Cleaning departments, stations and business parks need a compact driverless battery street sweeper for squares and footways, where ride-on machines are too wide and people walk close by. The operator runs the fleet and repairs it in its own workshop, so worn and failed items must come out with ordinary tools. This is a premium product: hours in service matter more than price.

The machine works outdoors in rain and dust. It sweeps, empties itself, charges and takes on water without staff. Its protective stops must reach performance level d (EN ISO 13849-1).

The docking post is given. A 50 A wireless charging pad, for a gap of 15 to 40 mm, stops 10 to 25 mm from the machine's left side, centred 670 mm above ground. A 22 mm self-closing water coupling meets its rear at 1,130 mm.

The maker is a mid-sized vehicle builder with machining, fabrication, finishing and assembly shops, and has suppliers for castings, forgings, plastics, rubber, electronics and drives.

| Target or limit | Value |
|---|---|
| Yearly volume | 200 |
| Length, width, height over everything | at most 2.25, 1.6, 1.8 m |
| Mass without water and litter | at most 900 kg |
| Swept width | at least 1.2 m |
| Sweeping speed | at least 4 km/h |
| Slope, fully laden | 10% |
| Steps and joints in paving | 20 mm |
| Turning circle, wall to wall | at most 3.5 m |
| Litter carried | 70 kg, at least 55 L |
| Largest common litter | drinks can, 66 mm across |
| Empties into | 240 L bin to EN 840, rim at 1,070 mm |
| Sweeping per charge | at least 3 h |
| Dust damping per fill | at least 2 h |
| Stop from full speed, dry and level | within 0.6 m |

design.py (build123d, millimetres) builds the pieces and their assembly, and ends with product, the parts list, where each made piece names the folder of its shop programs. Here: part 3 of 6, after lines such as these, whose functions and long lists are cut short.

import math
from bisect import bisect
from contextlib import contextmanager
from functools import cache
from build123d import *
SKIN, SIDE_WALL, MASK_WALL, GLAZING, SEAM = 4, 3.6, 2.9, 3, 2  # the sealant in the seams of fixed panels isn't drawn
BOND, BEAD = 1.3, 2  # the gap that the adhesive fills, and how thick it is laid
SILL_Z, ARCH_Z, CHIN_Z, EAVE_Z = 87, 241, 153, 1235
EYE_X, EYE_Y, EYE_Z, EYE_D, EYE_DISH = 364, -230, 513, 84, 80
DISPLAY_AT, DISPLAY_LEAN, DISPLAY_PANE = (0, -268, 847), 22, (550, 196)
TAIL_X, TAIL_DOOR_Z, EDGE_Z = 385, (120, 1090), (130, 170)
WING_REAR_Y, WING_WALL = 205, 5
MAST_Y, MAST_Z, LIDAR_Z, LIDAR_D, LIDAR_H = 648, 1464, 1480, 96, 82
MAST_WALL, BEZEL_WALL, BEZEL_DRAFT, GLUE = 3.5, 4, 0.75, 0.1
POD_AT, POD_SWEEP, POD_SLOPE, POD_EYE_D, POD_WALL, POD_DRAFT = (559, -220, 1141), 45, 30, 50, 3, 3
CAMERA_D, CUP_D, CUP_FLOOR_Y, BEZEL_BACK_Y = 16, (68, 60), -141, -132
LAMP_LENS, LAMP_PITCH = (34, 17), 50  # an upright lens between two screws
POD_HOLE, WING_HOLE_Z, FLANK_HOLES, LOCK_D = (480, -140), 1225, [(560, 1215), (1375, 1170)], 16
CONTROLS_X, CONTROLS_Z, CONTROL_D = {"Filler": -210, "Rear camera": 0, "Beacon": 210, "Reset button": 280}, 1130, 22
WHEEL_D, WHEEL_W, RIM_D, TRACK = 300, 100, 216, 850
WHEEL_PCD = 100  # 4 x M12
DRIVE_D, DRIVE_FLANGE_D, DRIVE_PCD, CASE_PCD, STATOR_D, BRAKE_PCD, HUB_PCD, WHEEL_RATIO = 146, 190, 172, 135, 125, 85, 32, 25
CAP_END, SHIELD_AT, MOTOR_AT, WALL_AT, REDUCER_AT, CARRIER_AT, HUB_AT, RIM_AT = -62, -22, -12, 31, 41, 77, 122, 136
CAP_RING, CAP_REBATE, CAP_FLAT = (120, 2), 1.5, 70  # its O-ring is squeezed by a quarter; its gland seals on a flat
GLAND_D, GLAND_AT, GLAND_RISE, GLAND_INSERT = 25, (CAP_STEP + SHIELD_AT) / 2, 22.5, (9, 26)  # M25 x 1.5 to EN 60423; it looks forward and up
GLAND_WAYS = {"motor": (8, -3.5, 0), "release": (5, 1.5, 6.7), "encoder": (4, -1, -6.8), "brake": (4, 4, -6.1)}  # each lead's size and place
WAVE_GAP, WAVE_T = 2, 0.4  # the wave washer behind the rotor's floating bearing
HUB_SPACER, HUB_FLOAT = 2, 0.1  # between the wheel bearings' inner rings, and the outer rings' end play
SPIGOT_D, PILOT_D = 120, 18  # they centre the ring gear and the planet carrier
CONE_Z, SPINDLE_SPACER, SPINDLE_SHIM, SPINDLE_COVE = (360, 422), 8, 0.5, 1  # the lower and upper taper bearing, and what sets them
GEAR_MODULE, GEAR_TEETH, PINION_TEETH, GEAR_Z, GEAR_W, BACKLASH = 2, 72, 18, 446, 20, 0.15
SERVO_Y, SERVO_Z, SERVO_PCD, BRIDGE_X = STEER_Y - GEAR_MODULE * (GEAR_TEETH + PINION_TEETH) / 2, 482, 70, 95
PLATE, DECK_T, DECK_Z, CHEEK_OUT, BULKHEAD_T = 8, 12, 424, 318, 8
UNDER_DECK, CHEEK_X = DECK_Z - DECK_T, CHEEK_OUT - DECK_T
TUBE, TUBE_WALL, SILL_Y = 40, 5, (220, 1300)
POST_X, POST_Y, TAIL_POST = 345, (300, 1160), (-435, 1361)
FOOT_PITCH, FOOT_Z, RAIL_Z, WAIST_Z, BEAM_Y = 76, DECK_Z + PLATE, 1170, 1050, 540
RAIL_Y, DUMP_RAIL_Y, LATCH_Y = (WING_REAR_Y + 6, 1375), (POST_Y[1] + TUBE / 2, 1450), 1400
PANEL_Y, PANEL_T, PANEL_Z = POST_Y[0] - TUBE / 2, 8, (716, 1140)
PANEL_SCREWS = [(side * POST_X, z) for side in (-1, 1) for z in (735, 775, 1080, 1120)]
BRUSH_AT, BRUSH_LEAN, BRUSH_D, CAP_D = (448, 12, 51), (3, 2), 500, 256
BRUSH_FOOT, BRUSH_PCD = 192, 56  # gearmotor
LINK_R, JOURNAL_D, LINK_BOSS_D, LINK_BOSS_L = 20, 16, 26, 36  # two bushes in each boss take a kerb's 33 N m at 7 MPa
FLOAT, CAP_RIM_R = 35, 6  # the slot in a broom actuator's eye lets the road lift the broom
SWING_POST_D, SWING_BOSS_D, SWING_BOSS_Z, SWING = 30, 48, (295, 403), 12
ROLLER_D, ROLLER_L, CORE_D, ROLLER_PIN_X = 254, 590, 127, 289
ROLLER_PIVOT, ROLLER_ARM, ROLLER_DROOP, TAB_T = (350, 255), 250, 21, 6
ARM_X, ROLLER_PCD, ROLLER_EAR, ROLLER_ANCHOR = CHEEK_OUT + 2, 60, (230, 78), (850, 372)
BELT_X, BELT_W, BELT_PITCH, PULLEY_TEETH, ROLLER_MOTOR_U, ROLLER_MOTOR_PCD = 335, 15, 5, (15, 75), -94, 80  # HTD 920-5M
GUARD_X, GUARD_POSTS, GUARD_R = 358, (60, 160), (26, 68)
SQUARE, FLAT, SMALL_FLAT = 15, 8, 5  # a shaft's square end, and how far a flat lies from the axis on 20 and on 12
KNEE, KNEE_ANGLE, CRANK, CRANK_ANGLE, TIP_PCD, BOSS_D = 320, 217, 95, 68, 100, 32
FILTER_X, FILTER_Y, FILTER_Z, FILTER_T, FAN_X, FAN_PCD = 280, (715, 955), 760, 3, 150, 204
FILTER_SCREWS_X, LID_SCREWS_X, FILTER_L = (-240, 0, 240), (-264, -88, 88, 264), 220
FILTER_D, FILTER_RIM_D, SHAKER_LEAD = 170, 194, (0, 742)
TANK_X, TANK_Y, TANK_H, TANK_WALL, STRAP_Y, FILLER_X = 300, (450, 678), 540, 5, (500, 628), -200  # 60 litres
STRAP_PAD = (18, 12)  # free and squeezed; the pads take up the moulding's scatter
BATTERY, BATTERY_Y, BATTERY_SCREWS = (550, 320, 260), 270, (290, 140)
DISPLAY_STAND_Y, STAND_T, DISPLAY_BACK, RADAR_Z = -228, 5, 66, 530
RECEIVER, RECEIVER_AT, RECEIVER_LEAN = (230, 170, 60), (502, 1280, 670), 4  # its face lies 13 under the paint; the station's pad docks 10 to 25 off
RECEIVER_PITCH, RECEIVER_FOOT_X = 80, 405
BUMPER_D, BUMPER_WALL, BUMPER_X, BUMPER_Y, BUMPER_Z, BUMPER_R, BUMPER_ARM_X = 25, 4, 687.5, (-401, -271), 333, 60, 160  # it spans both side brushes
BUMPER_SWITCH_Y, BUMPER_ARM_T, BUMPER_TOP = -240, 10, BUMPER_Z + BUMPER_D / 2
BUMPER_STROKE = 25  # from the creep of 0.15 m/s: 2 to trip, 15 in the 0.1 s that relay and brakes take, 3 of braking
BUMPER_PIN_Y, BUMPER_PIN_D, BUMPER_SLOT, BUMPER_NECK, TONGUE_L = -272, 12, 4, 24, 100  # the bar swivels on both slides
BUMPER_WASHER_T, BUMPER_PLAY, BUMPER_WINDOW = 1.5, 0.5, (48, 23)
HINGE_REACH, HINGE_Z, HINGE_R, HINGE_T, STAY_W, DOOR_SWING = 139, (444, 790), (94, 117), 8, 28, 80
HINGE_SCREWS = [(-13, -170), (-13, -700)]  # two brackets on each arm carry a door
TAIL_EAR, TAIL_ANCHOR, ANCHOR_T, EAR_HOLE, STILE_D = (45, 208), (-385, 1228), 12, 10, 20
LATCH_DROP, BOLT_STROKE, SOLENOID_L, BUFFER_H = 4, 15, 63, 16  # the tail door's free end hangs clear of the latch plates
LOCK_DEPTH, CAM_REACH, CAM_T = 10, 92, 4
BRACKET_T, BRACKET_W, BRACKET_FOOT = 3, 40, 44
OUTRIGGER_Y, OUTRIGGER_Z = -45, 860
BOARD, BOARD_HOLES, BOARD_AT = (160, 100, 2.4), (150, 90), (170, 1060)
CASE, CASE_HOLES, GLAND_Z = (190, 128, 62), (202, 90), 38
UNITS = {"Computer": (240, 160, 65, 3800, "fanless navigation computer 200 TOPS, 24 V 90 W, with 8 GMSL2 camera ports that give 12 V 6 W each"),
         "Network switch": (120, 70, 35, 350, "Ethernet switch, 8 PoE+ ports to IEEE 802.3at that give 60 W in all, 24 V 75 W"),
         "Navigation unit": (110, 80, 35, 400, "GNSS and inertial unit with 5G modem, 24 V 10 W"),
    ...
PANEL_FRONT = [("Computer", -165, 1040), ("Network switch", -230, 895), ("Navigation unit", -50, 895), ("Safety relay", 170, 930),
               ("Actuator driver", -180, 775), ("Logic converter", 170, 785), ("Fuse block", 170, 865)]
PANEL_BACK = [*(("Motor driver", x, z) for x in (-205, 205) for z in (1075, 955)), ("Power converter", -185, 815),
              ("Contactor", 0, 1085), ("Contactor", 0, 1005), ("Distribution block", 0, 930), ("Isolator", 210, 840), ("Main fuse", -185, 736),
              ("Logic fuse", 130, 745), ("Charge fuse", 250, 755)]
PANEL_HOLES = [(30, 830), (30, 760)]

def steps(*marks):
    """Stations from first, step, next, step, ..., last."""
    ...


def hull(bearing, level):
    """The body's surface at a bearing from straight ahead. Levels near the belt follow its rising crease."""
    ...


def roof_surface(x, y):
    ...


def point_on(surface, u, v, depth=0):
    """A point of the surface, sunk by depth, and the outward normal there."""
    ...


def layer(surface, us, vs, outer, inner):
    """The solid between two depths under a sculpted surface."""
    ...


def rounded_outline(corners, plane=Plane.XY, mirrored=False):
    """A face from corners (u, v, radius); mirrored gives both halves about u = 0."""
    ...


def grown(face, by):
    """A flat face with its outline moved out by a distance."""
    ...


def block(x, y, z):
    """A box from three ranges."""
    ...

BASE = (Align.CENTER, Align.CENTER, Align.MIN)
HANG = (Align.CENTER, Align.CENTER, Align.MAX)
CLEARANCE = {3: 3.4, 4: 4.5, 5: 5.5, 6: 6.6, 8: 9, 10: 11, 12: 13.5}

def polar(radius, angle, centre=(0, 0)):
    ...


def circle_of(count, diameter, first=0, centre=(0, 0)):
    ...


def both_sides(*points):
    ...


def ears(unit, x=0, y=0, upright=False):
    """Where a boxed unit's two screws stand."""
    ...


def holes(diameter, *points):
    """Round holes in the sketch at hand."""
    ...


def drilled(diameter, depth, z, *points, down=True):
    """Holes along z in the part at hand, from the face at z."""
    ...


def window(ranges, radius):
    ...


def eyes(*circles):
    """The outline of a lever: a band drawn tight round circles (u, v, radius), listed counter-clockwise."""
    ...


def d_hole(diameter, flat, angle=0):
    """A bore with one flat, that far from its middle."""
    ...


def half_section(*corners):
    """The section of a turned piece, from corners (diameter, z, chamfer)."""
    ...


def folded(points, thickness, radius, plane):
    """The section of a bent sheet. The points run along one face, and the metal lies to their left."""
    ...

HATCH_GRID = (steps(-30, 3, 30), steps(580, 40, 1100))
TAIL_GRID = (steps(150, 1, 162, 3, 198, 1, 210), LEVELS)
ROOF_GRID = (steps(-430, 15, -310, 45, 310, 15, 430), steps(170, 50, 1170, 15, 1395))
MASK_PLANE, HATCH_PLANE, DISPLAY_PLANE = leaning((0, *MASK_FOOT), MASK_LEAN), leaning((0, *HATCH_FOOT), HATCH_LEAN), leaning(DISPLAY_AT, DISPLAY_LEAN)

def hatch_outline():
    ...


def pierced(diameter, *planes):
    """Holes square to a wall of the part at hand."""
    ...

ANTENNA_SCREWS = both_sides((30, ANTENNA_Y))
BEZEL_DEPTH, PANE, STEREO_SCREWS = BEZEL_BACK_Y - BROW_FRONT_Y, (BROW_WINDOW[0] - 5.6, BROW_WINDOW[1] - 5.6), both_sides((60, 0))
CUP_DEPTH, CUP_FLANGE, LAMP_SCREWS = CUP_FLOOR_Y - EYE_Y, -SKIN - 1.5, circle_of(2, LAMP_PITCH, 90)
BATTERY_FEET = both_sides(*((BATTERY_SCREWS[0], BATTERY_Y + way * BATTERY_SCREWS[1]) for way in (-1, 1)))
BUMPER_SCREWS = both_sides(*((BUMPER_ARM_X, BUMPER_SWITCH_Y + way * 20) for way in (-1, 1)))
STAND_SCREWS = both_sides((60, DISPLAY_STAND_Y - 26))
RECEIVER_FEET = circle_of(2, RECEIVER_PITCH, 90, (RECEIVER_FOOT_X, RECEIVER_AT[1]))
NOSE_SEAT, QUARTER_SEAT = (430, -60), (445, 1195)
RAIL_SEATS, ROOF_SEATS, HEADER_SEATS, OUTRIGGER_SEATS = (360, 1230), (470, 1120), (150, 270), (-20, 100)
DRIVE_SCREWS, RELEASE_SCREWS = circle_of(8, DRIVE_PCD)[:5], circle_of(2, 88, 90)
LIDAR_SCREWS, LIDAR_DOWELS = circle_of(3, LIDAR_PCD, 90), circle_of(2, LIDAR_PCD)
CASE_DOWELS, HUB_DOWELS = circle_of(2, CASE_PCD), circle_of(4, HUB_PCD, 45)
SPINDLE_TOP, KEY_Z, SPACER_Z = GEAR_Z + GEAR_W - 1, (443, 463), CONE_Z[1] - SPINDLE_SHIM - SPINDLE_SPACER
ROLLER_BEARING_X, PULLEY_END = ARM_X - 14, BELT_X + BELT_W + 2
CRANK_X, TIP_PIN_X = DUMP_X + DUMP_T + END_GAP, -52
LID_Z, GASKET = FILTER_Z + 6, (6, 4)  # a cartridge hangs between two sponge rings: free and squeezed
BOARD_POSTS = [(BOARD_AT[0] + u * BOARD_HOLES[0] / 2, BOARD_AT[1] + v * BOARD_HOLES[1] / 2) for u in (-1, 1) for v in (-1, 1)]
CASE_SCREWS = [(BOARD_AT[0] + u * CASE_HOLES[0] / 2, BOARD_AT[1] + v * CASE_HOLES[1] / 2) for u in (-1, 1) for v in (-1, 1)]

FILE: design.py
@cache
def make_electrics_panel():
    """Heat spreader for the units on both of its faces; notched for the outriggers."""
    edge, notch = POST_X + TUBE / 2, POST_X - TUBE / 2 - 8
    with BuildPart() as panel:
        with BuildSketch(Plane.XZ.offset(-PANEL_Y)):
            add(rounded_outline([(edge, PANEL_Z[0], 8), (edge, OUTRIGGER_Z - 32, 4), (notch, OUTRIGGER_Z - 32, 6), (notch, OUTRIGGER_Z + 32, 6), (edge, OUTRIGGER_Z + 32, 4),
                                 (edge, PANEL_Z[1], 8)], mirrored=True))
            holes(CLEARANCE[5], *PANEL_SCREWS)
            holes(50, *PANEL_HOLES)
            holes(5, *[p for unit, x, z in PANEL_FRONT + PANEL_BACK for p in ears(unit, x, z)], *CASE_SCREWS)
            holes(3, *BOARD_POSTS)
        extrude(amount=PANEL_T)
    return panel.part


@cache
def make_controller_board():
    with BuildPart() as board:
        with BuildSketch():
            Rectangle(*BOARD[:2])
            with GridLocations(*BOARD_HOLES, 2, 2):
                Circle(1.6, mode=Mode.SUBTRACT)
        extrude(amount=BOARD[2])
    return board.part


DISPLAY_SEAT = DISPLAY_PLANE.offset(-DISPLAY_BACK)


@cache
def make_display_stand():
    """Carries the radar low down and the display behind its window."""
    top, slope = DISPLAY_SEAT.from_local_coords((0, 40, 0)), math.tan(math.radians(DISPLAY_LEAN))
    knee = top.Z - (top.Y - DISPLAY_STAND_Y) / slope
    wide = UNITS["Display"][0] / 2 + 20
    with BuildPart() as stand:
        extrude(folded([(top.Y, top.Z), (DISPLAY_STAND_Y, knee), (DISPLAY_STAND_Y, DECK_Z + STAND_T), (DISPLAY_STAND_Y - 42, DECK_Z + STAND_T)], STAND_T, 5, Plane.YZ), amount=wide, both=True)
        with BuildSketch(DISPLAY_SEAT):
            with Locations(*both_sides((wide / 2 + 85 / 2 + 1, -330))):
                Rectangle(wide - 85 + 2, 600)
        extrude(amount=400, both=True, mode=Mode.SUBTRACT)
        with BuildSketch(DISPLAY_SEAT):
            with Locations(*ears("Display")):
                Circle(2.5)
        extrude(amount=-STAND_T, mode=Mode.SUBTRACT)
        with BuildSketch(Plane.XZ.offset(-DISPLAY_STAND_Y)):
            with Locations(*ears("Radar", 0, RADAR_Z)):
                Circle(2.5)
        extrude(amount=-STAND_T, mode=Mode.SUBTRACT)
        drilled(CLEARANCE[8], STAND_T, DECK_Z + STAND_T, *STAND_SCREWS)
    return stand.part


RECEIVER_SEAT = Plane(RECEIVER_AT, x_dir=(0, 1, 0), z_dir=Vector(1, 0, 0).rotate(Axis.Y, -RECEIVER_LEAN)).offset(-RECEIVER[2])
RECEIVER_SCREWS = both_sides(*((RECEIVER_PITCH / 2, way * (RECEIVER[1] / 2 + 9)) for way in (-1, 1)))


@cache
def make_receiver_stand():
    """Holds the charge receiver close behind the left quarter's skin, and well above the steel deck."""
    top = RECEIVER_SEAT.from_local_coords((0, RECEIVER[1] / 2 + 19, 0))
    heel = top.X + (top.Z - DECK_Z) * math.tan(math.radians(RECEIVER_LEAN))
    with BuildPart() as stand:
        extrude(folded([(RECEIVER_FOOT_X - 20, DECK_Z), (heel, DECK_Z), (top.X, top.Z)], PLATE, 12, Plane.XZ.offset(-top.Y)), amount=RECEIVER_PITCH / 2 + 16, both=True)
        with BuildSketch(RECEIVER_SEAT):
            with Locations(*RECEIVER_SCREWS):
                Circle(2.5)
        extrude(amount=-PLATE, mode=Mode.SUBTRACT)
        drilled(CLEARANCE[8], PLATE, DECK_Z + PLATE, *RECEIVER_FEET)
    return stand.part


# ---------------------------------------------------------------- pieces: bumper, hinges and panel brackets
@cache
def make_bumper():
    with BuildPart() as bumper:
        with BuildLine() as path:
            FilletPolyline((-BUMPER_X, BUMPER_Y[1]), (-BUMPER_X, BUMPER_Y[0]), (BUMPER_X, BUMPER_Y[0]), (BUMPER_X, BUMPER_Y[1]), radius=BUMPER_R)
        with BuildSketch(Plane((-BUMPER_X, BUMPER_Y[1], 0), z_dir=(0, 1, 0))):
            Circle(BUMPER_D / 2)
            Circle(BUMPER_D / 2 - BUMPER_WALL, mode=Mode.SUBTRACT)
        sweep(path=path.line)
    return bumper.part


def bumper_arm(slot):
    """Its neck swings in the nose's window, and its tail bears under the carriage, against the bar's weight."""
    front, eye, neck = BUMPER_Y[0] - 6, BUMPER_PIN_D + 0.3, BUMPER_NECK / 2
    with BuildPart() as arm:
        with BuildSketch():
            add(rounded_outline([(18, front, 6), (18, front + 14, 4), (neck, front + 20, 6), (neck, BUMPER_PIN_Y - 70, 20), (18, BUMPER_PIN_Y - 50, 20),
                                 (18, BUMPER_PIN_Y + 65, 6)], mirrored=True))
            with Locations((0, BUMPER_PIN_Y)):
                if slot:
                    SlotCenterToCenter(slot, eye, mode=Mode.SUBTRACT)
                else:
                    Circle(eye / 2, mode=Mode.SUBTRACT)
        extrude(amount=BUMPER_ARM_T)
    return arm.part


@cache
def make_bumper_arm():
    return bumper_arm(0)


@cache
def make_slotted_bumper_arm():
    """The slot lets one slide go back alone, wherever the bar is hit."""
    return bumper_arm(BUMPER_SLOT)


def hinge_arm(tail):
    """Swan neck that swings a door out past its neighbour, and runs on along it as a stay; built about the pivot, with +x outward."""
    (inner, outer), end = HINGE_R, (BOLT_HOLE if tail else HINGE_SCREWS[1])[1] - 22
    with BuildPart() as arm:
        with BuildSketch():
            Circle(outer)
            Circle(inner, mode=Mode.SUBTRACT)
            Rectangle(outer, outer, align=Align.MAX, mode=Mode.INTERSECT)
            add(rounded_outline([(-outer, 0), (-inner + 2, -12), (12, -12, 12), (12, 12, 12), (-outer, 12, 10)]))
            add(rounded_outline([(2, -inner), (-8, -inner), (-44, -inner - 2), (-44, -140, 20), (-STAY_W, -200, 60), (-STAY_W, end, 10), (2, end, 10)]))
            if tail:
                add(eyes((-40, 0, 11), (*polar(*TAIL_EAR), 13)))
                holes(EAR_HOLE, polar(*TAIL_EAR))
                holes(9, BOLT_HOLE)
            holes(12, (0, 0))
            holes(5, *HINGE_SCREWS)
        extrude(amount=HINGE_T)
    return arm.part


@cache
def make_door_arm():
    return hinge_arm(False)


@cache
def make_tail_arm():
    return hinge_arm(True)


@cache
def make_tail_stile():
    """Welded between the ears of both tail arms, under the actuator's stud: it turns them together, and keeps them square on their pins."""
    length, spigot = HINGE_Z[1] - HINGE_Z[0] - HINGE_T, EAR_HOLE - 0.4
    with BuildPart() as stile:
        revolve(half_section((0, -6), (spigot, -6, 0.5), (spigot, 0), (STILE_D, 0), (STILE_D, length), (spigot, length), (spigot, length + 6, 0.5), (0, length + 6)))
    return stile.part


@cache
def make_lock_cam():
    with BuildPart() as cam:
        with BuildSketch():
            add(eyes((0, 0, 11), (CAM_REACH - 8, 0, 8)))
            Rectangle(8.2, 8.2, mode=Mode.SUBTRACT)
        extrude(amount=CAM_T)
    return cam.part


HINGE_X, TAIL_HINGE = POST_X + HINGE_REACH, (TAIL_POST[0], TAIL_POST[1] + HINGE_REACH)
ARM_TOP = [z + 1 + HINGE_T for z in HINGE_Z]
DOOR_SEAT, STAY_SEAT = [(HINGE_X + u, POST_Y[1] + v) for u, v in HINGE_SCREWS]
TAIL_SEAT = (TAIL_HINGE[0] - HINGE_SCREWS[1][1], TAIL_HINGE[1] + HINGE_SCREWS[1][0])
BOLT_HOLE, BOLT_AT = (HINGE_SCREWS[1][0], TAIL_HINGE[0] - POST_X), (POST_X, TAIL_SEAT[1])
BUFFER_Y = TAIL_HINGE[1] - STAY_W - 7.5  # the shut door's arm squeezes a buffer of 16
RAIL_TOP = RAIL_Z + TUBE / 2
SIDE_BRACKETS = ["Pillar bracket", "Quarter bracket", "Front rail bracket", "Rear rail bracket"]
# Brackets that are bonded to the panels: where the M5 screw stands, and whether the foot points up or down.
SEATS = {"Nose bracket": ((*NOSE_SEAT, DECK_Z), 1), "Upper nose bracket": ((POST_X, OUTRIGGER_SEATS[0], OUTRIGGER_Z + TUBE / 2), -1),
         "Pillar bracket": ((POST_X, OUTRIGGER_SEATS[1], OUTRIGGER_Z + TUBE / 2), -1),
         "Quarter bracket": ((*QUARTER_SEAT, DECK_Z), -1), "Front rail bracket": ((POST_X, RAIL_SEATS[0], RAIL_TOP), -1),
         "Rear rail bracket": ((POST_X, RAIL_SEATS[1], RAIL_TOP), -1), "Header bracket": ((HEADER_SEATS[0], RAIL_Y[1] - TUBE / 2, RAIL_TOP), -1),
         "Outer header bracket": ((HEADER_SEATS[1], RAIL_Y[1] - TUBE / 2, RAIL_TOP), -1),
         "Lower door bracket": ((*DOOR_SEAT, ARM_TOP[0]), -1), "Upper door bracket": ((*DOOR_SEAT, ARM_TOP[1]), 1),
         "Lower stay bracket": ((*STAY_SEAT, ARM_TOP[0]), -1), "Upper stay bracket": ((*STAY_SEAT, ARM_TOP[1]), 1),
         "Lower tail bracket": ((*TAIL_SEAT, ARM_TOP[0]), -1), "Upper tail bracket": ((*TAIL_SEAT, ARM_TOP[1]), 1),
         "Front roof bracket": ((POST_X, ROOF_SEATS[0], RAIL_TOP), 0), "Rear roof bracket": ((POST_X, ROOF_SEATS[1], RAIL_TOP), 0)}


@cache
def seat_of(name):
    """A bracket's heading, and the point and normal of its foot in its own frame: the foot lies against the panel's inner face."""
    screw, way, wall = Vector(SEATS[name][0]), SEATS[name][1], SIDE_WALL if name in SIDE_BRACKETS else SKIN
    if way:
        surface, v = hull, screw.Z + way * 26
        for _ in range(3):
            u = min(steps(0, 0.5, 180), key=lambda b: math.dist(tuple(hull(b, v))[:2], tuple(screw)[:2]))
            point, normal = point_on(hull, u, v, wall)
            v += screw.Z + way * 26 * math.hypot(normal.X, normal.Y) - point.Z
        du, dv = 0.1 * BRACKET_W / 2 / (hull(u + 0.1, v) - hull(u, v)).length, 22 / (hull(u, v + 1) - hull(u, v)).length
    else:
        surface, u, v, du, dv = roof_surface, screw.X - 52, screw.Y, BRACKET_W / 2, 24
        for _ in range(3):
            heading = Vector(*tuple(point_on(surface, u, v)[1])[:2]).normalized()
            u, v = screw.X - 52 * heading.X, screw.Y - 52 * heading.Y
    point, normal = point_on(surface, u, v, wall)
    bulge = max((point - point_on(surface, u + i * du, v + j * dv, wall)[0]).dot(normal) for i in (-1, 0, 1) for j in (-1, 0, 1))
    heading = math.degrees(math.atan2(normal.Y, normal.X))
    foot = (point - normal * (bulge + BOND) - screw).rotate(Axis.Z, -heading)
    return heading, (foot.X, foot.Z), (math.hypot(normal.X, normal.Y), normal.Z)


@cache
def bracket(name):
    _, (x, z), (nx, nz) = seat_of(name)
    way, half = SEATS[name][1], BRACKET_FOOT / 2
    along = lambda t: (x - nz * t, z + nx * t)
    if way > 0:
        line = [(-16, 0), along(-z / nx), along(half)]
    elif way < 0:
        line = [along(-half), along((BRACKET_T - z) / nx), (-16, BRACKET_T)]
    else:
        leg = -24
        line = [along(half), along((x - leg) / nz), (leg, BRACKET_T), (16, BRACKET_T)][::-1]
    with BuildPart() as angle:
        extrude(folded(line, BRACKET_T, 3, Plane.XZ), amount=BRACKET_W / 2, both=True)
        drilled(CLEARANCE[5], BRACKET_T, BRACKET_T, (0, 0))
    return angle.part


def make_nose_bracket():
    return bracket("Nose bracket")


def make_upper_nose_bracket():
    return bracket("Upper nose bracket")


def make_pillar_bracket():
    return bracket("Pillar bracket")


def make_quarter_bracket():
    return bracket("Quarter bracket")


def make_front_rail_bracket():
    return bracket("Front rail bracket")


def make_rear_rail_bracket():
    return bracket("Rear rail bracket")


def make_header_bracket():
    return bracket("Header bracket")


def make_outer_header_bracket():
    return bracket("Outer header bracket")


def make_lower_door_bracket():
    return bracket("Lower door bracket")


def make_upper_door_bracket():
    return bracket("Upper door bracket")


def make_lower_stay_bracket():
    return bracket("Lower stay bracket")


def make_upper_stay_bracket():
    return bracket("Upper stay bracket")


def make_lower_tail_bracket():
    return bracket("Lower tail bracket")


def make_upper_tail_bracket():
    return bracket("Upper tail bracket")


def make_front_roof_bracket():
    return bracket("Front roof bracket")


def make_rear_roof_bracket():
    return bracket("Rear roof bracket")


# ---------------------------------------------------------------- bought pieces: fasteners, bushes and bearings
PITCH = {3: 0.5, 4: 0.7, 5: 0.8, 6: 1, 8: 1.25, 10: 1.5, 12: 1.75, 16: 2, GLAND_D: 1.5}
HEADS = {3: 5.5, 4: 7, 5: 8.5, 6: 10, 8: 13, 10: 16}
BEARINGS = {"6002": (15, 32, 9), "6003": (17, 35, 10), "6010": (50, 80, 16), "6204": (20, 47, 14), "6205": (25, 52, 15), "32007": (35, 62, 18),
            "32010": (50, 80, 20)}
TAPERED, LOOSER = ("32007", "32010"), ("6002", "6003", "6010")  # the wheel drive's bearings have C3 clearance
HUB_BEARING_CORNER = 1  # at both ends of a 6010's bore, to ISO 15; it clears the radius at the hub's shoulder


STATOR_TIGHT, HUB_TIGHT = 0.08, 0.035  # interference of the stator, and of a hub on its shaft


def turned(*corners):
    with BuildPart() as piece:
        revolve(half_section(*corners))
    return piece.part


def ring(bore, diameter, low, high):
    return turned((bore, low), (diameter, low), (diameter, high), (bore, high))


def keyed(*corners):
    """A hub, pressed on a 12 mm shaft with a flat."""
    with BuildPart() as hub:
        revolve(half_section(*corners))
        extrude(d_hole(12 - HUB_TIGHT, SMALL_FLAT + 0.02, 90), amount=100, both=True, mode=Mode.SUBTRACT)
    return hub.part


def keyed_disc(diameter, low, high):
    return keyed((0, low), (diameter, low), (diameter, high), (0, high))


def socketed(body, across, top, depth):
    with BuildPart() as screw:
        add(body)
        with BuildSketch(Plane.XY.offset(top)):
            RegularPolygon(across / 2, 6, major_radius=False)
        extrude(amount=-depth, mode=Mode.SUBTRACT)
    return screw.part


@cache
def make_screw(d, length):  # ISO 4762
    return socketed(turned((0, -length), (d, -length), (d, 0), (HEADS[d], 0), (HEADS[d], d), (0, d)), 0.8 * d, d, d / 2)


@cache
def make_button_screw(d, length):  # ISO 7380
    return socketed(turned((0, -length), (d, -length), (d, 0), (1.75 * d, 0), (1.75 * d, 0.15 * d), (0.9 * d, 0.55 * d), (0, 0.55 * d)), 0.6 * d, 0.55 * d, 0.3 * d)


@cache
def make_bolt(d, length):  # ISO 4017
    with BuildPart() as bolt:
        with BuildSketch():
            RegularPolygon(0.75 * d, 6, major_radius=False)
        extrude(amount=0.625 * d)
        Cylinder(d / 2, length, align=HANG)
    return bolt.part


@cache
def make_cross_pin(d, length):  # ISO 2338 m6
    return turned((0, 0), (d + 0.01, 0, 0.6), (d + 0.01, length, 0.6), (0, length))


def shoulder_screw(d, length, thread, reach):
    """It seats on z = 0, with the shoulder above and the thread below."""
    top = length + 0.7 * d
    return socketed(turned((0, -reach), (thread, -reach), (thread, 0), (d - 0.04, 0), (d - 0.04, length), (d + 6, length), (d + 6, top), (0, top)), d / 2, top, 0.4 * d)


@cache
def make_link_pin():
    return shoulder_screw(10, 10, 8, 8)


@cache
def make_eye_pin():
    return shoulder_screw(10, 20, 8, 8)


@cache
def make_tip_pin():
    return shoulder_screw(20, 12, 16, 18)


@cache
def make_bumper_pin():
    return shoulder_screw(BUMPER_PIN_D, BUMPER_PLAY + BUMPER_ARM_T + BUMPER_WASHER_T, 10, 12)


@cache
def make_bumper_washer():
    return ring(BUMPER_PIN_D + 0.2, 24, 0, BUMPER_WASHER_T)


@cache
def make_washer():  # ISO 7089
    return ring(8.4, 16, 0, 1.6)


@cache
def make_spindle_shim():  # DIN 988; the pack is drawn as one ring
    return ring(35.1, 45, 0, SPINDLE_SHIM)


@cache
def make_hub_spacer():
    return ring(50.2, 58, 0, HUB_SPACER)


@cache
def make_wave_washer():
    """Three waves, 3 high when free; it presses on the end shield and on the bearing's outer ring."""
    rise = (WAVE_GAP - WAVE_T) / 2 + 0.15
    height = lambda angle: WAVE_GAP / 2 + rise * math.cos(math.radians(3 * angle))
    section = lambda angle: (Plane.XZ * window(((13.5, 15.8), (height(angle) - WAVE_T / 2, height(angle) + WAVE_T / 2)), 0)).rotate(Axis.Z, angle)
    with BuildPart() as washer:
        for start in (0, 120, 240):
            loft([section(angle) for angle in steps(start, 15, start + 120)])
    return washer.part


@cache
def make_cap_ring():
    with BuildPart() as seal:
        Torus(sum(CAP_RING) / 2, CAP_RING[1] / 2)
    return seal.part


@cache
def make_drive_gland():
    """Its insert has a hole for each lead; behind the insert they have room to bend."""
    low, high = GLAND_INSERT
    with BuildPart() as gland:
        add(turned((20, -8), (GLAND_D, -8), (GLAND_D, 0), (28, 0), (28, high, 3), (0, high), (0, low), (20, low)))
        with BuildSketch(Plane.XY, Plane.XY.offset(low + 2)):
            RegularPolygon(15, 6, major_radius=False, rotation=30)
            holes(GLAND_D, (0, 0))
        extrude(amount=7)
        for diameter, *spot in GLAND_WAYS.values():
            drilled(diameter, high - low, high, spot)
    return gland.part


def bush(bore, diameter, flange, length):
    return turned((bore, 0.1), (flange, 0.1), (flange, 1), (diameter + 0.05, 1), (diameter + 0.05, length, 0.3), (bore, length))


@cache
def make_link_bush():
    return bush(10, 12, 18, 9)


@cache
def make_journal_bush():
    return bush(JOURNAL_D, JOURNAL_D + 2, 24, 12)


@cache
def make_shaft_bush():
    return bush(20, 23, 30, 9)


@cache
def make_dump_bush():
    return bush(20, 23, 30, 26)


@cache
def make_swing_bush():
    return bush(SWING_POST_D, SWING_POST_D + 4, 42, 26)


def raceway(size, gap):
    bore, diameter, width = BEARINGS[size]
    land, low, high = bore + (0.45 if size in TAPERED else 0.32) * (diameter - bore) + gap, 0.3 * width - gap / 6, 0.7 * width + gap / 6
    rib = [(land, low), (land + 6, low), (land + 6, high), (land, high)] if size not in TAPERED else []
    return [(land, 0), *rib, (land, width)]


@cache
def make_inner_ring(size):
    bore, _, width = BEARINGS[size]
    if size == "6010":
        return turned((bore, 0, HUB_BEARING_CORNER), *raceway(size, 0), (bore, width, HUB_BEARING_CORNER))
    return turned((bore, 0, 1.1) if size in TAPERED else (bore, 0), *raceway(size, 0), (bore, width))


@cache
def make_outer_ring(size):
    _, diameter, width = BEARINGS[size]
    return turned((diameter, 0), *raceway(size, 0.6), (diameter, width))


def lip_seal(bore, diameter):
    return turned((bore, 1), (bore + 4, 1), (bore + 4, 6), (diameter - 4, 6), (diameter - 4, 0), (diameter + 0.3, 0), (diameter + 0.3, 8), (bore + 2, 8), (bore, 4))


@cache
def make_hub_seal():
    return lip_seal(60, 80)


@cache
def make_spindle_seal():
    return lip_seal(60, 80)


@cache
def make_grommet(hole, wall):
    neck = 1.03 * hole
    return turned((hole - 8, -3), (hole - 1, -3), (hole + 3, 0), (neck, 0), (neck, wall), (hole + 6, wall), (hole + 6, wall + 3, 1), (hole - 8, wall + 3, 1))


@cache
def make_e_clip():  # DIN 6799
    with BuildPart() as clip:
        with BuildSketch():
            Circle(11.5)
            Circle(6, mode=Mode.SUBTRACT)
            Rectangle(12, 10.2, align=(Align.MIN, Align.CENTER), mode=Mode.SUBTRACT)
        extrude(amount=1.3)
    return clip.part


@cache
def make_spindle_key():  # DIN 6885 A
    with BuildPart() as key:
        with BuildSketch(Plane.YZ):
            SlotOverall(KEY_Z[1] - KEY_Z[0], 8, rotation=90)
        extrude(amount=7)
    return key.part


@cache
def make_wing_insert():
    return ring(5, 6, -WING_WALL, 0)


def spacer(thread, across, length, reach):
    """Hexagon standoff, with a stud below and a tapped hole above."""
    with BuildPart() as post:
        with BuildSketch():
            RegularPolygon(across / 2, 6, major_radius=False)
        extrude(amount=length)
        Cylinder(thread / 2, reach, align=HANG)
        drilled(thread, min(length - 2, 14), length, (0, 0))
    return post.part


BOARD_LIFT = 10


@cache
def make_guard_post():
    return spacer(6, 10, GUARD_X - ARM_X - PLATE, PLATE)


@cache
def make_board_post():
    return spacer(3, 5.5, BOARD_LIFT, 6)

def panel_nut(thread):
    with BuildPart() as nut:
        with BuildSketch():
            RegularPolygon(thread / 2 + 2, 6, major_radius=False)
            holes(thread, (0, 0))
        extrude(amount=-3)
    return nut.part


@cache
def make_lock_nut():
    return panel_nut(LOCK_D)


@cache
def make_control_nut():
    return panel_nut(CONTROL_D)


@cache
def make_bond_ring():
    return turned((EYE_D + 1, 0), (EYE_D + 9, 0), (EYE_D + 9, BEAD), (EYE_D + 1, BEAD))


@cache
def make_bond_pad():
    return block((-18, 18), (-18, 18), (0, BEAD))


@cache
def make_bond_strip():
    return block((-20, 20), (-7, 7), (0, BEAD))


@cache
def make_bonded_stud():
    return turned((0, -12), (5, -12), (5, BOND - 1), (18, BOND - 1), (18, BOND - 2 * GLUE), (0, BOND - 2 * GLUE))


@cache
def make_thumb_nut():
    return turned((5, 0), (22, 0), (22, -2), (12, -2), (12, -4), (20, -4), (20, -8, 0.5), (5, -8))


@cache
def make_hatch_gasket():
    squeeze = (BEAD - BOND) / 2
    with BuildPart() as gasket:
        add(HATCH_PLANE.to_local_coords(layer(hull, *HATCH_GRID, -BOND - squeeze, squeeze)))
        extrude(grown(hatch_outline(), -2) - grown(hatch_outline(), -9), amount=200, mode=Mode.INTERSECT)
    return gasket.part


@cache
def make_roof_seal():
    """Under the roof's front edge; it presses on the wing's rear wall, and leads the rain to the eaves."""
    with BuildPart() as seal:
        add(layer(roof_surface, *ROOF_GRID, SKIN - 0.3, SKIN + 18))
        add(block((-375, 375), (WING_REAR_Y - 4.5, WING_REAR_Y + 13.5), (EAVE_Z - 20, 1400)), mode=Mode.INTERSECT)
    return seal.part


@cache
def make_safety_edge():
    with BuildPart() as edge:
        add(layer(hull, *TAIL_GRID, -30, 0.3))
        add(block((15 - TAIL_X, TAIL_X - 15), (1000, 1700), EDGE_Z), mode=Mode.INTERSECT)
    return edge.part


@cache
def make_strap_pad():
    return block((-60, 60), (-15, 15), (0, STRAP_PAD[0]))


@cache
def make_door_buffer():
    return turned((0, -PLATE), (6, -PLATE), (6, 0), (16, 0), (16, BUFFER_H, 1), (0, BUFFER_H))


@cache
def make_bolt_solenoid():
    return turned((0, -SOLENOID_L), (28, -SOLENOID_L, 1), (28, -PLATE), (16, -PLATE), (16, 0), (8.06, 0), (8.06, -31 - BOLT_STROKE), (0, -31 - BOLT_STROKE))


@cache
def make_door_bolt():
    return turned((0, -30), (8, -30), (8, BOLT_STROKE - 0.5, 1.5), (0, BOLT_STROKE - 0.5))


RELEASE_Z = 32


@cache
def make_release_base():
    with BuildPart() as base:
        add([block((-16, 16), (-34, 34), (0, 45)), block((-16, 16), (-53, 53), (0, 4))])
        add(block((-5.1, 5.1), (-20, 40), (RELEASE_Z - 14, 50)), mode=Mode.SUBTRACT)
        pierced(10.06, Plane((0, 0, RELEASE_Z), z_dir=(1, 0, 0)))
        drilled(CLEARANCE[6], 4, 4, *RELEASE_SCREWS)
    return base.part


@cache
def make_release_lever():
    with BuildPart() as lever:
        extrude(Plane.YZ * eyes((0, RELEASE_Z, 10), (0, RELEASE_Z + 120, 8)), amount=5, both=True)
        with Locations((0, 0, RELEASE_Z)):
            Cylinder(5, 23.8, rotation=(0, 90, 0))
    return lever.part


# ---------------------------------------------------------------- bought pieces: wheels and their drives
BRAKE_AT, ENCODER_AT, ENCODER_PCD, WHEEL_AT = SHIELD_AT - 22, SHIELD_AT - 32, 34, TRACK / 2 - CHEEK_OUT
BAND_T, BAND_TIGHT = 5, 0.1


@cache
def make_stator():
    return turned((84, -8), (118, -8, 1.5), (118, -4), (STATOR_D + STATOR_TIGHT, -4), (STATOR_D + STATOR_TIGHT, 23), (118, 23), (118, 27, 1.5), (84, 27), (84, 23), (80, 23), (80, -4), (84, -4))


@cache
def make_rotor():
    return ring(25 - HUB_TIGHT, 79, -4, WALL_AT - 8)


@cache
def make_brake():
    with BuildPart() as brake:
        add(turned((13, BRAKE_AT), (95, BRAKE_AT, 1), (95, SHIELD_AT), (26, SHIELD_AT), (26, SHIELD_AT - 2), (56.4, SHIELD_AT - 2), (56.4, SHIELD_AT - 9), (13, SHIELD_AT - 9)))
        drilled(CLEARANCE[4], 22, SHIELD_AT, *circle_of(3, BRAKE_PCD))
        drilled(3, 9, BRAKE_AT, *circle_of(2, ENCODER_PCD, 90), down=False)
    return brake.part


@cache
def make_brake_disc():
    return keyed_disc(56, SHIELD_AT - 8.9, SHIELD_AT - 2.1)


@cache
def make_encoder():
    with BuildPart() as encoder:
        add(turned((13, ENCODER_AT), (44, ENCODER_AT, 1), (44, BRAKE_AT), (13, BRAKE_AT), (13, BRAKE_AT - 2), (24.4, BRAKE_AT - 2), (24.4, ENCODER_AT + 2), (13, ENCODER_AT + 2)))
        drilled(CLEARANCE[3], 10, BRAKE_AT, *circle_of(2, ENCODER_PCD, 90))
    return encoder.part


@cache
def make_encoder_ring():
    return ring(12.04, 24, ENCODER_AT + 2.2, BRAKE_AT - 2.2)


@cache
def make_reducer_ring():
    with BuildPart() as gear:
        add(turned((SPIGOT_D, REDUCER_AT, 0.5), (DRIVE_D, REDUCER_AT, 0.5), (DRIVE_D, CARRIER_AT, 0.5), (SPIGOT_D, CARRIER_AT, 0.5), (SPIGOT_D, CARRIER_AT - 4),
                   (110, CARRIER_AT - 4), (110, REDUCER_AT + 4), (SPIGOT_D, REDUCER_AT + 4)))
        drilled(CLEARANCE[5], 40, CARRIER_AT, *circle_of(6, CASE_PCD, 30))
        drilled(6.02, 40, CARRIER_AT, *CASE_DOWELS)
    return gear.part


@cache
def make_reducer_carrier():
    with BuildPart() as carrier:
        add(turned((24.1, REDUCER_AT + 3), (109.9, REDUCER_AT + 3), (109.9, CARRIER_AT - 1), (58, CARRIER_AT - 1), (58, CARRIER_AT + 1), (0, CARRIER_AT + 1),
                   (0, REDUCER_AT + 17), (24.1, REDUCER_AT + 17)))
        drilled(PILOT_D, 5, CARRIER_AT + 1, (0, 0))
        drilled(8, 22, CARRIER_AT + 1, *circle_of(4, HUB_PCD))
        drilled(8.02, 13, CARRIER_AT + 1, *HUB_DOWELS)
    return carrier.part


@cache
def make_reducer_sun():
    return keyed_disc(24, REDUCER_AT + 1, REDUCER_AT + 16)


@cache
def make_tyre():
    half, bore = WHEEL_W / 2, RIM_D + 2 * BAND_T
    with BuildPart() as tyre:
        revolve(rounded_outline([(bore / 2, -half), (WHEEL_D / 2, -half + 3, 14), (WHEEL_D / 2, half - 3, 14), (bore / 2, half)], Plane.XZ))
    return tyre.part


@cache
def make_tyre_band():
    """The rubber is vulcanised to this steel band, which is pressed on the rim."""
    half, bore = WHEEL_W / 2, RIM_D - BAND_TIGHT
    return turned((bore, -half, 1), (RIM_D + 2 * BAND_T, -half), (RIM_D + 2 * BAND_T, half), (bore, half, 1))


@cache
def make_rear_rim():
    low, high, barrel = WHEEL_AT - WHEEL_W / 2, WHEEL_AT + WHEEL_W / 2, RIM_D - 16
    with BuildPart() as rim:
        add(turned((60, RIM_AT, 0.5), (barrel, RIM_AT), (barrel, low, 1), (RIM_D, low, 1), (RIM_D, high, 1), (barrel, high, 1), (barrel, RIM_AT + 6), (60, RIM_AT + 6)))
        drilled(CLEARANCE[12], 6, RIM_AT + 6, *circle_of(4, WHEEL_PCD, 45))
    return rim.part


@cache
def make_front_rim():
    half = [(46, 25), (51.985, 25), (51.985, 42, 0.5), (76, 42, 2), (76, 6), (RIM_D - 16, 6), (RIM_D - 16, WHEEL_W / 2, 1), (RIM_D, WHEEL_W / 2, 1)]
    return turned(*half, *[(d, -z, *edge) for d, z, *edge in reversed(half)])


PINION_Z = GEAR_Z - 1


@cache
def make_steering_servo():
    with BuildPart() as servo:
        with BuildSketch():
            RectangleRounded(62, 62, 5)
        extrude(amount=230)
        Cylinder(25, 4, align=HANG)
        with Locations((0, 31, 200)):
            Box(36, 24, 30)
        drilled(18.1, 34, 30, (0, 0))
        drilled(5, 12, 0, *circle_of(4, SERVO_PCD, 45), down=False)
    return servo.part


@cache
def make_servo_shaft():
    end = PINION_Z + 0.5 - SERVO_Z
    with BuildPart() as shaft:
        add(turned((0, end), (13.98, end, 0.5), (13.98, end + GEAR_W + 1.5), (18, end + GEAR_W + 1.5), (18, 29.9), (0, 29.9)))
        add(block((5, 9), (-2.49, 2.49), (end + 2, end + 20)))
        drilled(6, 15, end, (0, 0), down=False)
    return shaft.part


# ---------------------------------------------------------------- bought pieces: actuators, motors and brushes
def actuator_case(pin, eye, tube, rod, length):
    """The rear eye lies at the origin with its pin along x, the tube runs along z, and the motor lies toward +y."""
    start, lid = 1.4 * pin, 1.4 * pin + tube
    with BuildPart() as case:
        with BuildSketch(Plane.YZ):
            add(rounded_outline([(-pin, start), (-pin, -pin, 0.9 * pin), (pin, -pin, 0.9 * pin), (pin, start)]))
            holes(pin + 0.02, (0, 0))
        extrude(amount=eye / 2, both=True)
        with BuildSketch(Plane.XY.offset(start)):
            with Locations((0, tube / 2 + 1)):
                SlotOverall(2 * tube + 2, tube, rotation=90)
        extrude(amount=tube)
        with Locations((0, 0, lid)):
            Cylinder(tube / 2 - 1, length - lid, align=BASE)
        with Locations((0, tube + 2, lid)):
            Cylinder(tube / 2 - 1, 2.5 * tube, align=BASE)
        drilled(rod + 0.08, length - lid + 10, length, (0, 0))
    return case.part


def actuator_rod(pin, rod, length):
    with BuildPart() as ram:
        add(turned((0, -length), (rod, -length), (rod, pin, 2), (0, pin)))
        Cylinder(pin / 2 + 0.01, rod, rotation=(0, 90, 0), mode=Mode.SUBTRACT)
    return ram.part


EYE_W = 19.6


@cache
def make_actuator():
    return actuator_case(10, EYE_W, 36, EYE_W, 188)


@cache
def make_actuator_rod():
    return actuator_rod(10, EYE_W, 165)


def make_float_actuator():
    return make_actuator()


@cache
def make_float_rod():
    """The broom's weight keeps the block at the far end of the slot."""
    root = -FLOAT - 17
    with BuildPart() as ram:
        add(turned((0, -205), (EYE_W, -205), (EYE_W, root - 2), (16, root), (0, root)))
        with BuildSketch(Plane.YZ):
            add(window(((-14, 14), (root, 17)), 5))
            add(window(((-8.05, 8.05), (-FLOAT - 10, 10)), 0), mode=Mode.SUBTRACT)
        extrude(amount=EYE_W / 2, both=True)
    return ram.part


@cache
def make_float_block():
    with BuildPart() as slider:
        Box(EYE_W, 16, 20)
        Cylinder(5.01, EYE_W, rotation=(0, 90, 0), mode=Mode.SUBTRACT)
    return slider.part


@cache
def make_lift_actuator():
    return actuator_case(16, 30, 60, 30, 480)


@cache
def make_lift_rod():
    return actuator_rod(16, 30, 440)


@cache
def make_brush_motor():
    """Worm gearmotor, standing on its flange; the motor lies rearward."""
    with BuildPart() as motor:
        with BuildSketch():
            RectangleRounded(64, 72, 12)
        extrude(amount=64)
        with Locations(Plane((0, 36, 34), z_dir=(0, 1, 0)).location):
            Cylinder(28, 125, align=BASE)
        drilled(20.06, 40, 40, (0, 0))
        drilled(6, 14, 0, *circle_of(4, BRUSH_PCD, 45), down=False)
    return motor.part


BRUSH_SHELF = BRUSH_FOOT + PLATE


@cache
def make_brush_spindle():
    with BuildPart() as shaft:
        add(turned((0, 120 - BRUSH_SHELF), (19.98, 120 - BRUSH_SHELF, 1), (19.98, 39.9), (0, 39.9)))
        with Locations((0, 0, 148 - BRUSH_SHELF)):
            Cylinder(4, 30, rotation=(0, 90, 0), mode=Mode.SUBTRACT)
    return shaft.part


@cache
def make_side_brush():  # the bristles are drawn as a solid cone
    with BuildPart() as brush:
        add(turned((50, 110), (50, 96), (200, 96), (BRUSH_D - 70, 0), (BRUSH_D, 0), (234, 110)))
        drilled(CLEARANCE[6], 14, 110, *circle_of(3, 90))
    return brush.part


@cache
def make_roller_broom():
    """Eight rows of bristles, drawn solid, on a core with a driving slot in each end."""
    with BuildPart() as broom:
        Cylinder(CORE_D / 2, ROLLER_L)
        with BuildSketch():
            Circle(ROLLER_D / 2)
            with PolarLocations(ROLLER_D / 2, 8):
                Triangle(a=70, b=74, c=74, rotation=90, align=(Align.CENTER, Align.MIN), mode=Mode.SUBTRACT)
        extrude(amount=ROLLER_PIN_X - 5, both=True)
        Cylinder(12.6, ROLLER_L, mode=Mode.SUBTRACT)
        with Locations((0, 0, -ROLLER_L / 2), (0, 0, ROLLER_L / 2)):
            Box(CORE_D, 8.1, ROLLER_L - 2 * ROLLER_PIN_X + 8.1, mode=Mode.SUBTRACT)
    return broom.part


@cache
def make_roller_motor():
    with BuildPart() as motor:
        add(turned((0, -150), (96, -150, 4), (96, 0, 1), (12.06, 0), (12.06, -40), (0, -40)))
        drilled(6, 14, 0, *circle_of(4, ROLLER_MOTOR_PCD, 45))
    return motor.part


@cache
def make_roller_motor_shaft():
    with BuildPart() as shaft:
        add(turned((0, -39.9), (12, -39.9), (12, PULLEY_END - ARM_X, 0.5), (0, PULLEY_END - ARM_X)))
        add(block((-6, 6), (SMALL_FLAT, 7), (BELT_X - ARM_X - 5, 40)), mode=Mode.SUBTRACT)
    return shaft.part


PULLEY_R = [teeth * BELT_PITCH / 2 / math.pi - 0.57 for teeth in PULLEY_TEETH]


@cache
def make_motor_pulley():
    """Its two flanges track the belt."""
    tread, end = 2 * PULLEY_R[0], PULLEY_END - BELT_X
    return keyed((0, -5), (tread + 6, -5), (tread + 6, 0), (tread, 0), (tread, end), (tread + 6, end), (tread + 6, end + 1.5), (0, end + 1.5))


@cache
def make_roller_pulley():
    with BuildPart() as pulley:
        with BuildSketch():
            Circle(PULLEY_R[1])
            add(d_hole(20.04, FLAT + 0.02, 90), mode=Mode.SUBTRACT)
            holes(26, *circle_of(6, 74))
        extrude(amount=PULLEY_END - BELT_X)
    return pulley.part


@cache
def make_belt():
    with BuildPart() as belt:
        with BuildSketch(Plane.YZ):
            for back, mode in ((2.2, Mode.ADD), (0, Mode.SUBTRACT)):
                add(eyes((ROLLER_MOTOR_U, 0, PULLEY_R[0] + back), (ROLLER_ARM, 0, PULLEY_R[1] + back)), mode=mode)
        extrude(amount=BELT_W)
    return belt.part


TIP_PLATE_X = 30


@cache
def make_tip_motor():
    """Worm gearmotor with a hollow shaft. z runs along that shaft; the motor lies toward -y."""
    with BuildPart() as motor:
        with BuildSketch(Plane.XY.offset(TIP_PLATE_X)):
            add(window(((-52, 72), (-60, 60)), 20))
        extrude(amount=-70)
        with Locations(Plane((36, -60, TIP_PLATE_X - 35), z_dir=(0, -1, 0)).location):
            Cylinder(34, 140, align=BASE)
        drilled(36.06, 70, TIP_PLATE_X, (0, 0))
        drilled(8, 16, TIP_PLATE_X, *circle_of(4, TIP_PCD, 45))
    return motor.part


@cache
def make_tip_sleeve():
    with BuildPart() as sleeve:
        add(ring(20, 36, TIP_PIN_X - 10, TIP_PLATE_X - 1))
        with Locations((0, 0, TIP_PIN_X)):
            Cylinder(4, 40, rotation=(0, 90, 0), mode=Mode.SUBTRACT)
    return sleeve.part


# ---------------------------------------------------------------- bought pieces: air, water and electrics
@cache
def make_filter():  # the pleats are drawn as a solid wall
    return turned((0, 12 - FILTER_L), (8, 12 - FILTER_L), (8, -FILTER_L), (FILTER_D, -FILTER_L), (FILTER_D, 0), (FILTER_RIM_D, 0), (FILTER_RIM_D, 4), (118, 4),
                  (118, 16 - FILTER_L), (0, 16 - FILTER_L))


@cache
def make_filter_gasket():
    return ring(FILTER_D + 6, FILTER_RIM_D, 0, GASKET[0])


@cache
def make_clinch_nut():
    return turned((6, -0.9), (8.7, -0.9), (8.7, 0), (11, 0), (11, 4), (6, 4))


@cache
def make_fan():
    seat = 4 + 2 * GASKET[1]
    with BuildPart() as fan:
        add(turned((FILTER_RIM_D + 1.5, 0), (222, 0), (222, 16), (192, 16), (192, 84, 3), (90, 84), (90, 148, 4), (0, 148), (0, 118), (12.06, 118), (12.06, 80), (186, 80), (186, 17),
                   (110, 17), (110, seat), (FILTER_RIM_D + 1.5, seat)))
        add(block((-36, 36), (88, 125), (18, 79)))
        add(block((-33, 33), (70, 125), (21, 76)), mode=Mode.SUBTRACT)
        drilled(CLEARANCE[6], 16, 16, *circle_of(4, FAN_PCD, 45))
    return fan.part


@cache
def make_impeller():
    with BuildPart() as impeller:
        add(turned((0, 74), (170, 74), (170, 77), (12, 77), (12, 117.9), (0, 117.9)))
        with BuildSketch(Plane.XY.offset(20)):
            with PolarLocations(62, 8):
                Rectangle(44, 2, rotation=35)
        extrude(amount=54)
    return impeller.part


@cache
def make_battery():
    with BuildPart() as battery:
        with BuildSketch():
            RectangleRounded(*BATTERY[:2], 12)
        extrude(amount=BATTERY[2])
        with BuildSketch():
            Rectangle(2 * BATTERY_SCREWS[0] + 28, 2 * BATTERY_SCREWS[1] + 28)
            holes(CLEARANCE[8], *[(x, y - BATTERY_Y) for x, y in BATTERY_FEET])
        extrude(amount=4)
        add(block((-40, 40), (50, 110), (BATTERY[2], BATTERY[2] + 14)))  # socket for the power plug
        for x in (-245, 245):  # lifting handles
            add(block((x - 8, x + 8), (-65, 65), (BATTERY[2], BATTERY[2] + 26)))
            add(block((x - 8, x + 8), (-52, 52), (BATTERY[2], BATTERY[2] + 18)), mode=Mode.SUBTRACT)
    return battery.part


@cache
def make_unit(name):
    """A boxed unit with its two ears, and a socket in its top."""
    length, width, height = UNITS[name][:3]
    with BuildPart() as unit:
        with BuildSketch():
            RectangleRounded(length, width, 4)
        extrude(amount=height)
        with BuildSketch():
            Rectangle(length + 36, min(width - 10, 40))
            holes(CLEARANCE[5], *ears(name))
        extrude(amount=3)
        if height > 30:
            add(block((-12, 12), (-8, 8), (height - 8, height)), mode=Mode.SUBTRACT)
    return unit.part


@cache
def make_charge_receiver():
    """The coil lies under its top face, over a shield; the socket is in its front end."""
    length, width, height = RECEIVER
    with BuildPart() as receiver:
        with BuildSketch():
            RectangleRounded(length, width, 10)
        extrude(amount=height)
        with BuildSketch():
            Rectangle(RECEIVER_PITCH + 24, width + 36)
            holes(CLEARANCE[5], *RECEIVER_SCREWS)
        extrude(amount=3)
        add(block((-length / 2, 8 - length / 2), (-12, 12), (10, 30)), mode=Mode.SUBTRACT)
    return receiver.part


@cache
def make_board_case():
    """A hood whose rim seals on the panel, with one gland for all the board's cables."""
    length, width, height = CASE
    with BuildPart() as case:
        Box(*CASE, align=BASE)
        Box(CASE_HOLES[0] + 16, width + 12, 3, align=BASE)
        with Locations(Plane((-length / 2, 0, GLAND_Z), z_dir=(-1, 0, 0)).location):
            Cylinder(20, 14, align=BASE)
            Cylinder(15, 28, mode=Mode.SUBTRACT)
        Box(length - 6, width - 6, height - 3, align=BASE, mode=Mode.SUBTRACT)
        drilled(CLEARANCE[5], 3, 3, *[(x - BOARD_AT[0], z - BOARD_AT[1]) for x, z in CASE_SCREWS])
    return case.part


CARRIAGE_Z, CARRIAGE_H, CARRIAGE_PIN = BUMPER_TOP + BUMPER_ARM_T + BUMPER_PLAY, 16, (0, BUMPER_PIN_Y - BUMPER_SWITCH_Y)
BUMPER_SWITCH_H, BUMPER_SWITCH_END = UNDER_DECK - CARRIAGE_Z, TONGUE_L + BUMPER_STROKE - 20
SWITCH_SPOTS = [(0, y - BUMPER_SWITCH_Y) for _, y in BUMPER_SCREWS[::2]]


def tee_guide(play, travel):
    """The tongue on a bumper carriage, or with play and travel its track."""
    half = [(8 + play, CARRIAGE_H), (8 + play, CARRIAGE_H + 8 - play), (15 + play, CARRIAGE_H + 8 - play), (15 + play, CARRIAGE_H + 20 + play)]
    return Solid.extrude(rounded_outline(half, Plane.XZ.offset(28), True), (0, TONGUE_L + travel, 0))


@cache
def make_bumper_switch():
    """Its spring holds the carriage forward, and its contacts open after 2 of the stroke."""
    with BuildPart() as switch:
        add(block((-22, 22), (-36, BUMPER_SWITCH_END), (CARRIAGE_H + 0.1, BUMPER_SWITCH_H)))
        add(tee_guide(0.05, BUMPER_STROKE), mode=Mode.SUBTRACT)
        drilled(8, 14, BUMPER_SWITCH_H, *SWITCH_SPOTS)
    return switch.part


@cache
def make_bumper_carriage():
    with BuildPart() as carriage:
        add([block((-20, 20), (CARRIAGE_PIN[1] - 16, TONGUE_L - 28), (0, CARRIAGE_H)), tee_guide(0, 0)])
        drilled(10, CARRIAGE_H - 1, 0, CARRIAGE_PIN, down=False)
    return carriage.part


@cache
def make_bumper_plug():
    bore = BUMPER_D - 2 * BUMPER_WALL
    ribs = [corner for z in (-12, -8, -4) for corner in ((bore - 1, z), (bore + 1, z + 3), (bore - 1, z + 3))]
    return turned((0, -12), *ribs, (bore - 1, 0), (BUMPER_D, 0), (BUMPER_D, 6, 3), (0, 6))


@cache
def make_nozzle():
    return turned((4, -DECK_T - 14), (8, -DECK_T - 14), (8, -DECK_T), (12, -DECK_T), (12, 0), (18, 0), (18, 16, 3), (0.5, 16), (0.5, 12), (4, 12))


BARB = [(14.5, -17), (17.4, -11.2), (16, -11.2), (16, 2), (24, 2), (24, 5)]


@cache
def make_tank_fitting():
    return turned((10, -17), *BARB, (14, 5), (14, 24, 1), (10, 24))


@cache
def make_tank_grommet():
    """Squeezed by a quarter between the tank's hole of 22 and a shank of 16."""
    return turned((15, -11), (21, -11), (25, -TANK_WALL - 0.3), (23, -TANK_WALL - 0.3), (23, 0), (29, 0), (29, 2), (15, 2))


@cache
def make_drain():
    return turned((10, -DECK_T), (16, -DECK_T), (16, 0), (22, 0), (22, 6), (14, 6), (14, 24, 1), (10, 24))


@cache
def make_level_switch():
    return turned((0, -21), *BARB, (18, 5), (18, 24, 1), (0, 24))


@cache
def make_filler():
    return turned((10, -40), (14, -40), (14, -18), (CONTROL_D, -18), (CONTROL_D, 0), (30, 0), (30, 20, 2), (16, 20), (10, 8))


@cache
def make_stop_button():
    return turned((0, -45), (CONTROL_D - 2, -45), (CONTROL_D - 2, -16), (CONTROL_D, -16), (CONTROL_D, 0), (30, 0), (30, 8), (22, 8), (22, 14), (40, 14), (40, 26, 4), (0, 26))


@cache
def make_reset_button():
    return turned((0, -22), (CONTROL_D, -22, 1), (CONTROL_D, 0), (29, 0), (29, 6, 1), (20, 6), (20, 8, 1), (0, 8))


@cache
def make_rear_camera():
    return turned((0, -22), (CONTROL_D, -22, 1), (CONTROL_D, 0), (32, 0), (32, 14, 8), (0, 14))


@cache
def make_beacon():
    return turned((0, -22), (CONTROL_D, -22, 1), (CONTROL_D, 0), (45, 0), (45, 32, 10), (0, 32))


@cache
def make_lock():
    return turned((12.1, 1 - LOCK_DEPTH), (LOCK_D, 1 - LOCK_DEPTH), (LOCK_D, 0), (20, 0), (20, 2, 1), (12.1, 2))


LOCK_END = 0.2 - LOCK_DEPTH - CAM_T


@cache
def make_lock_barrel():
    with BuildPart() as barrel:
        Cylinder(6, LOCK_DEPTH, align=HANG)
        Cylinder(6, 2, align=BASE)
        Box(8, 8, -LOCK_END, align=HANG)
        Box(1.6, 8, 6, mode=Mode.SUBTRACT)
        drilled(5, 10, LOCK_END, (0, 0), down=False)
    return barrel.part


# ---------------------------------------------------------------- bought pieces: sensors and lamps
@cache
def make_lidar():
    height = LIDAR_H - PLATE
    with BuildPart() as lidar:
        add(turned((0, 0), (LIDAR_D, 0), (LIDAR_D, height, 1.5), (0, height)))
        drilled(5, 12, 0, *LIDAR_SCREWS, down=False)
        drilled(4.03, 6, 0, *LIDAR_DOWELS, down=False)
    return lidar.part


@cache
def make_antenna():
    with BuildPart() as antenna:
        revolve(rounded_outline([(0, 0), (72, 0), (70, 9, 6), (34, 25, 90), (0, 25)], Plane.XZ))
        drilled(5, 10, 0, *[(x, 0) for x, _ in ANTENNA_SCREWS], down=False)
    return antenna.part


@cache
def make_stereo_camera():
    with BuildPart() as camera:
        with BuildSketch():
            SlotOverall(260, 44)
        extrude(amount=36)
        with Locations(*[(x, 0, 36) for x in (-100, 100)]):
            Cylinder(12, 8, align=BASE)
        drilled(5, 10, 0, *STEREO_SCREWS, down=False)
    return camera.part


def bonded_in(hole, depth, proud):
    """A round sensor, set in sealant."""
    return turned((0, -depth), (hole - 2 * GLUE, -depth, 1), (hole - 2 * GLUE, proud, 0.5), (0, proud))


@cache
def make_camera():
    return bonded_in(CAMERA_D, 18, 1)


@cache
def make_depth_camera():
    return bonded_in(POD_EYE_D, 14, 0)


@cache
def make_lamp():
    """Its case lies behind the cup's floor, and its lens stands through it."""
    with BuildPart() as lamp:
        with BuildSketch():
            SlotOverall(LAMP_PITCH + 12, 34, rotation=90)
        extrude(amount=POD_WALL - 30)
        with BuildSketch():
            SlotOverall(*LAMP_LENS, rotation=90)
        extrude(amount=POD_WALL)
        drilled(3, 9, 0, *LAMP_SCREWS)
    return lamp.part


# ---------------------------------------------------------------- assembly: book-keeping
PLACES, BODIES, JOINS, JOINTS, STOPS, LOOPS, COUPLES, DRIVES, ORDERS = {}, {"chassis": []}, [], [], [], [], [], [], [[]]
SPRINGS, ACTUATORS, SOCKETS, SIDES = [], {}, {}, {1: "left", -1: "right"}
HERE, FLIP = Location(), Rot(180, 0, 0)
X, Y, Z = Vector(1, 0, 0), Vector(0, 1, 0), Vector(0, 0, 1)


def xyz(vector):
    return [round(v, 4) + 0.0 for v in Vector(vector)]


def axis_of(at):
    return at.z_axis.direction


def along_x(x, yz, way=1):
    return Plane((x, *yz), x_dir=Y, z_dir=X * way).location


def along_y(x, y, z, way=1):
    """A frame whose z runs along y and whose own y is up."""
    return Plane((x, y, z), x_dir=X * -way, z_dir=Y * way).location


def across(side, x, thickness=PLATE):
    """The place of a plate that stands from x outward, on either side."""
    return Pos(x if side > 0 else -x - thickness, 0, 0)


def flat(side, x, y, low, high):
    """The place of a level plate whose own z runs from low to high; on the right it is turned over."""
    return Pos(x, y, 0) if side > 0 else Pos(-x, y, low + high) * Rot(0, 180, 0)


def copy(name, at, body="chassis"):
    PLACES.setdefault(name, []).append(at)
    BODIES.setdefault(body, []).append(f"{name}-{len(PLACES[name])}")
    return BODIES[body][-1]


def put(copies, way=None, travel=0):
    """way is where the copies come from, or a list of straight moves from their place outward."""
    words = {} if way is None else {"path": [xyz(move) for move in way]} if isinstance(way, list) else {"from": xyz(way), "travel": travel}
    ORDERS[-1].append({"put": copies, **words})
    return copies


def join(one, **joins):
    JOINS.extend([one, other, how] for how, others in joins.items() for other in ([others] if isinstance(others, str) else others))
    return one


def fit(name, at, way=None, travel=60, body="chassis", **joins):
    """One copy, put on in a step of its own, and joined."""
    return join(put([copy(name, at, body)], way, travel)[0], **joins)


def fit_all(name, places, way, travel=40, body="chassis", **joins):
    return put([join(copy(name, at, body), **joins) for at in places], way, travel)


def unit(at, way, travel, *parts):
    """The parts (name, body) of one bought unit, put on together."""
    return put([copy(name, at, body) for name, body in parts], way, travel)
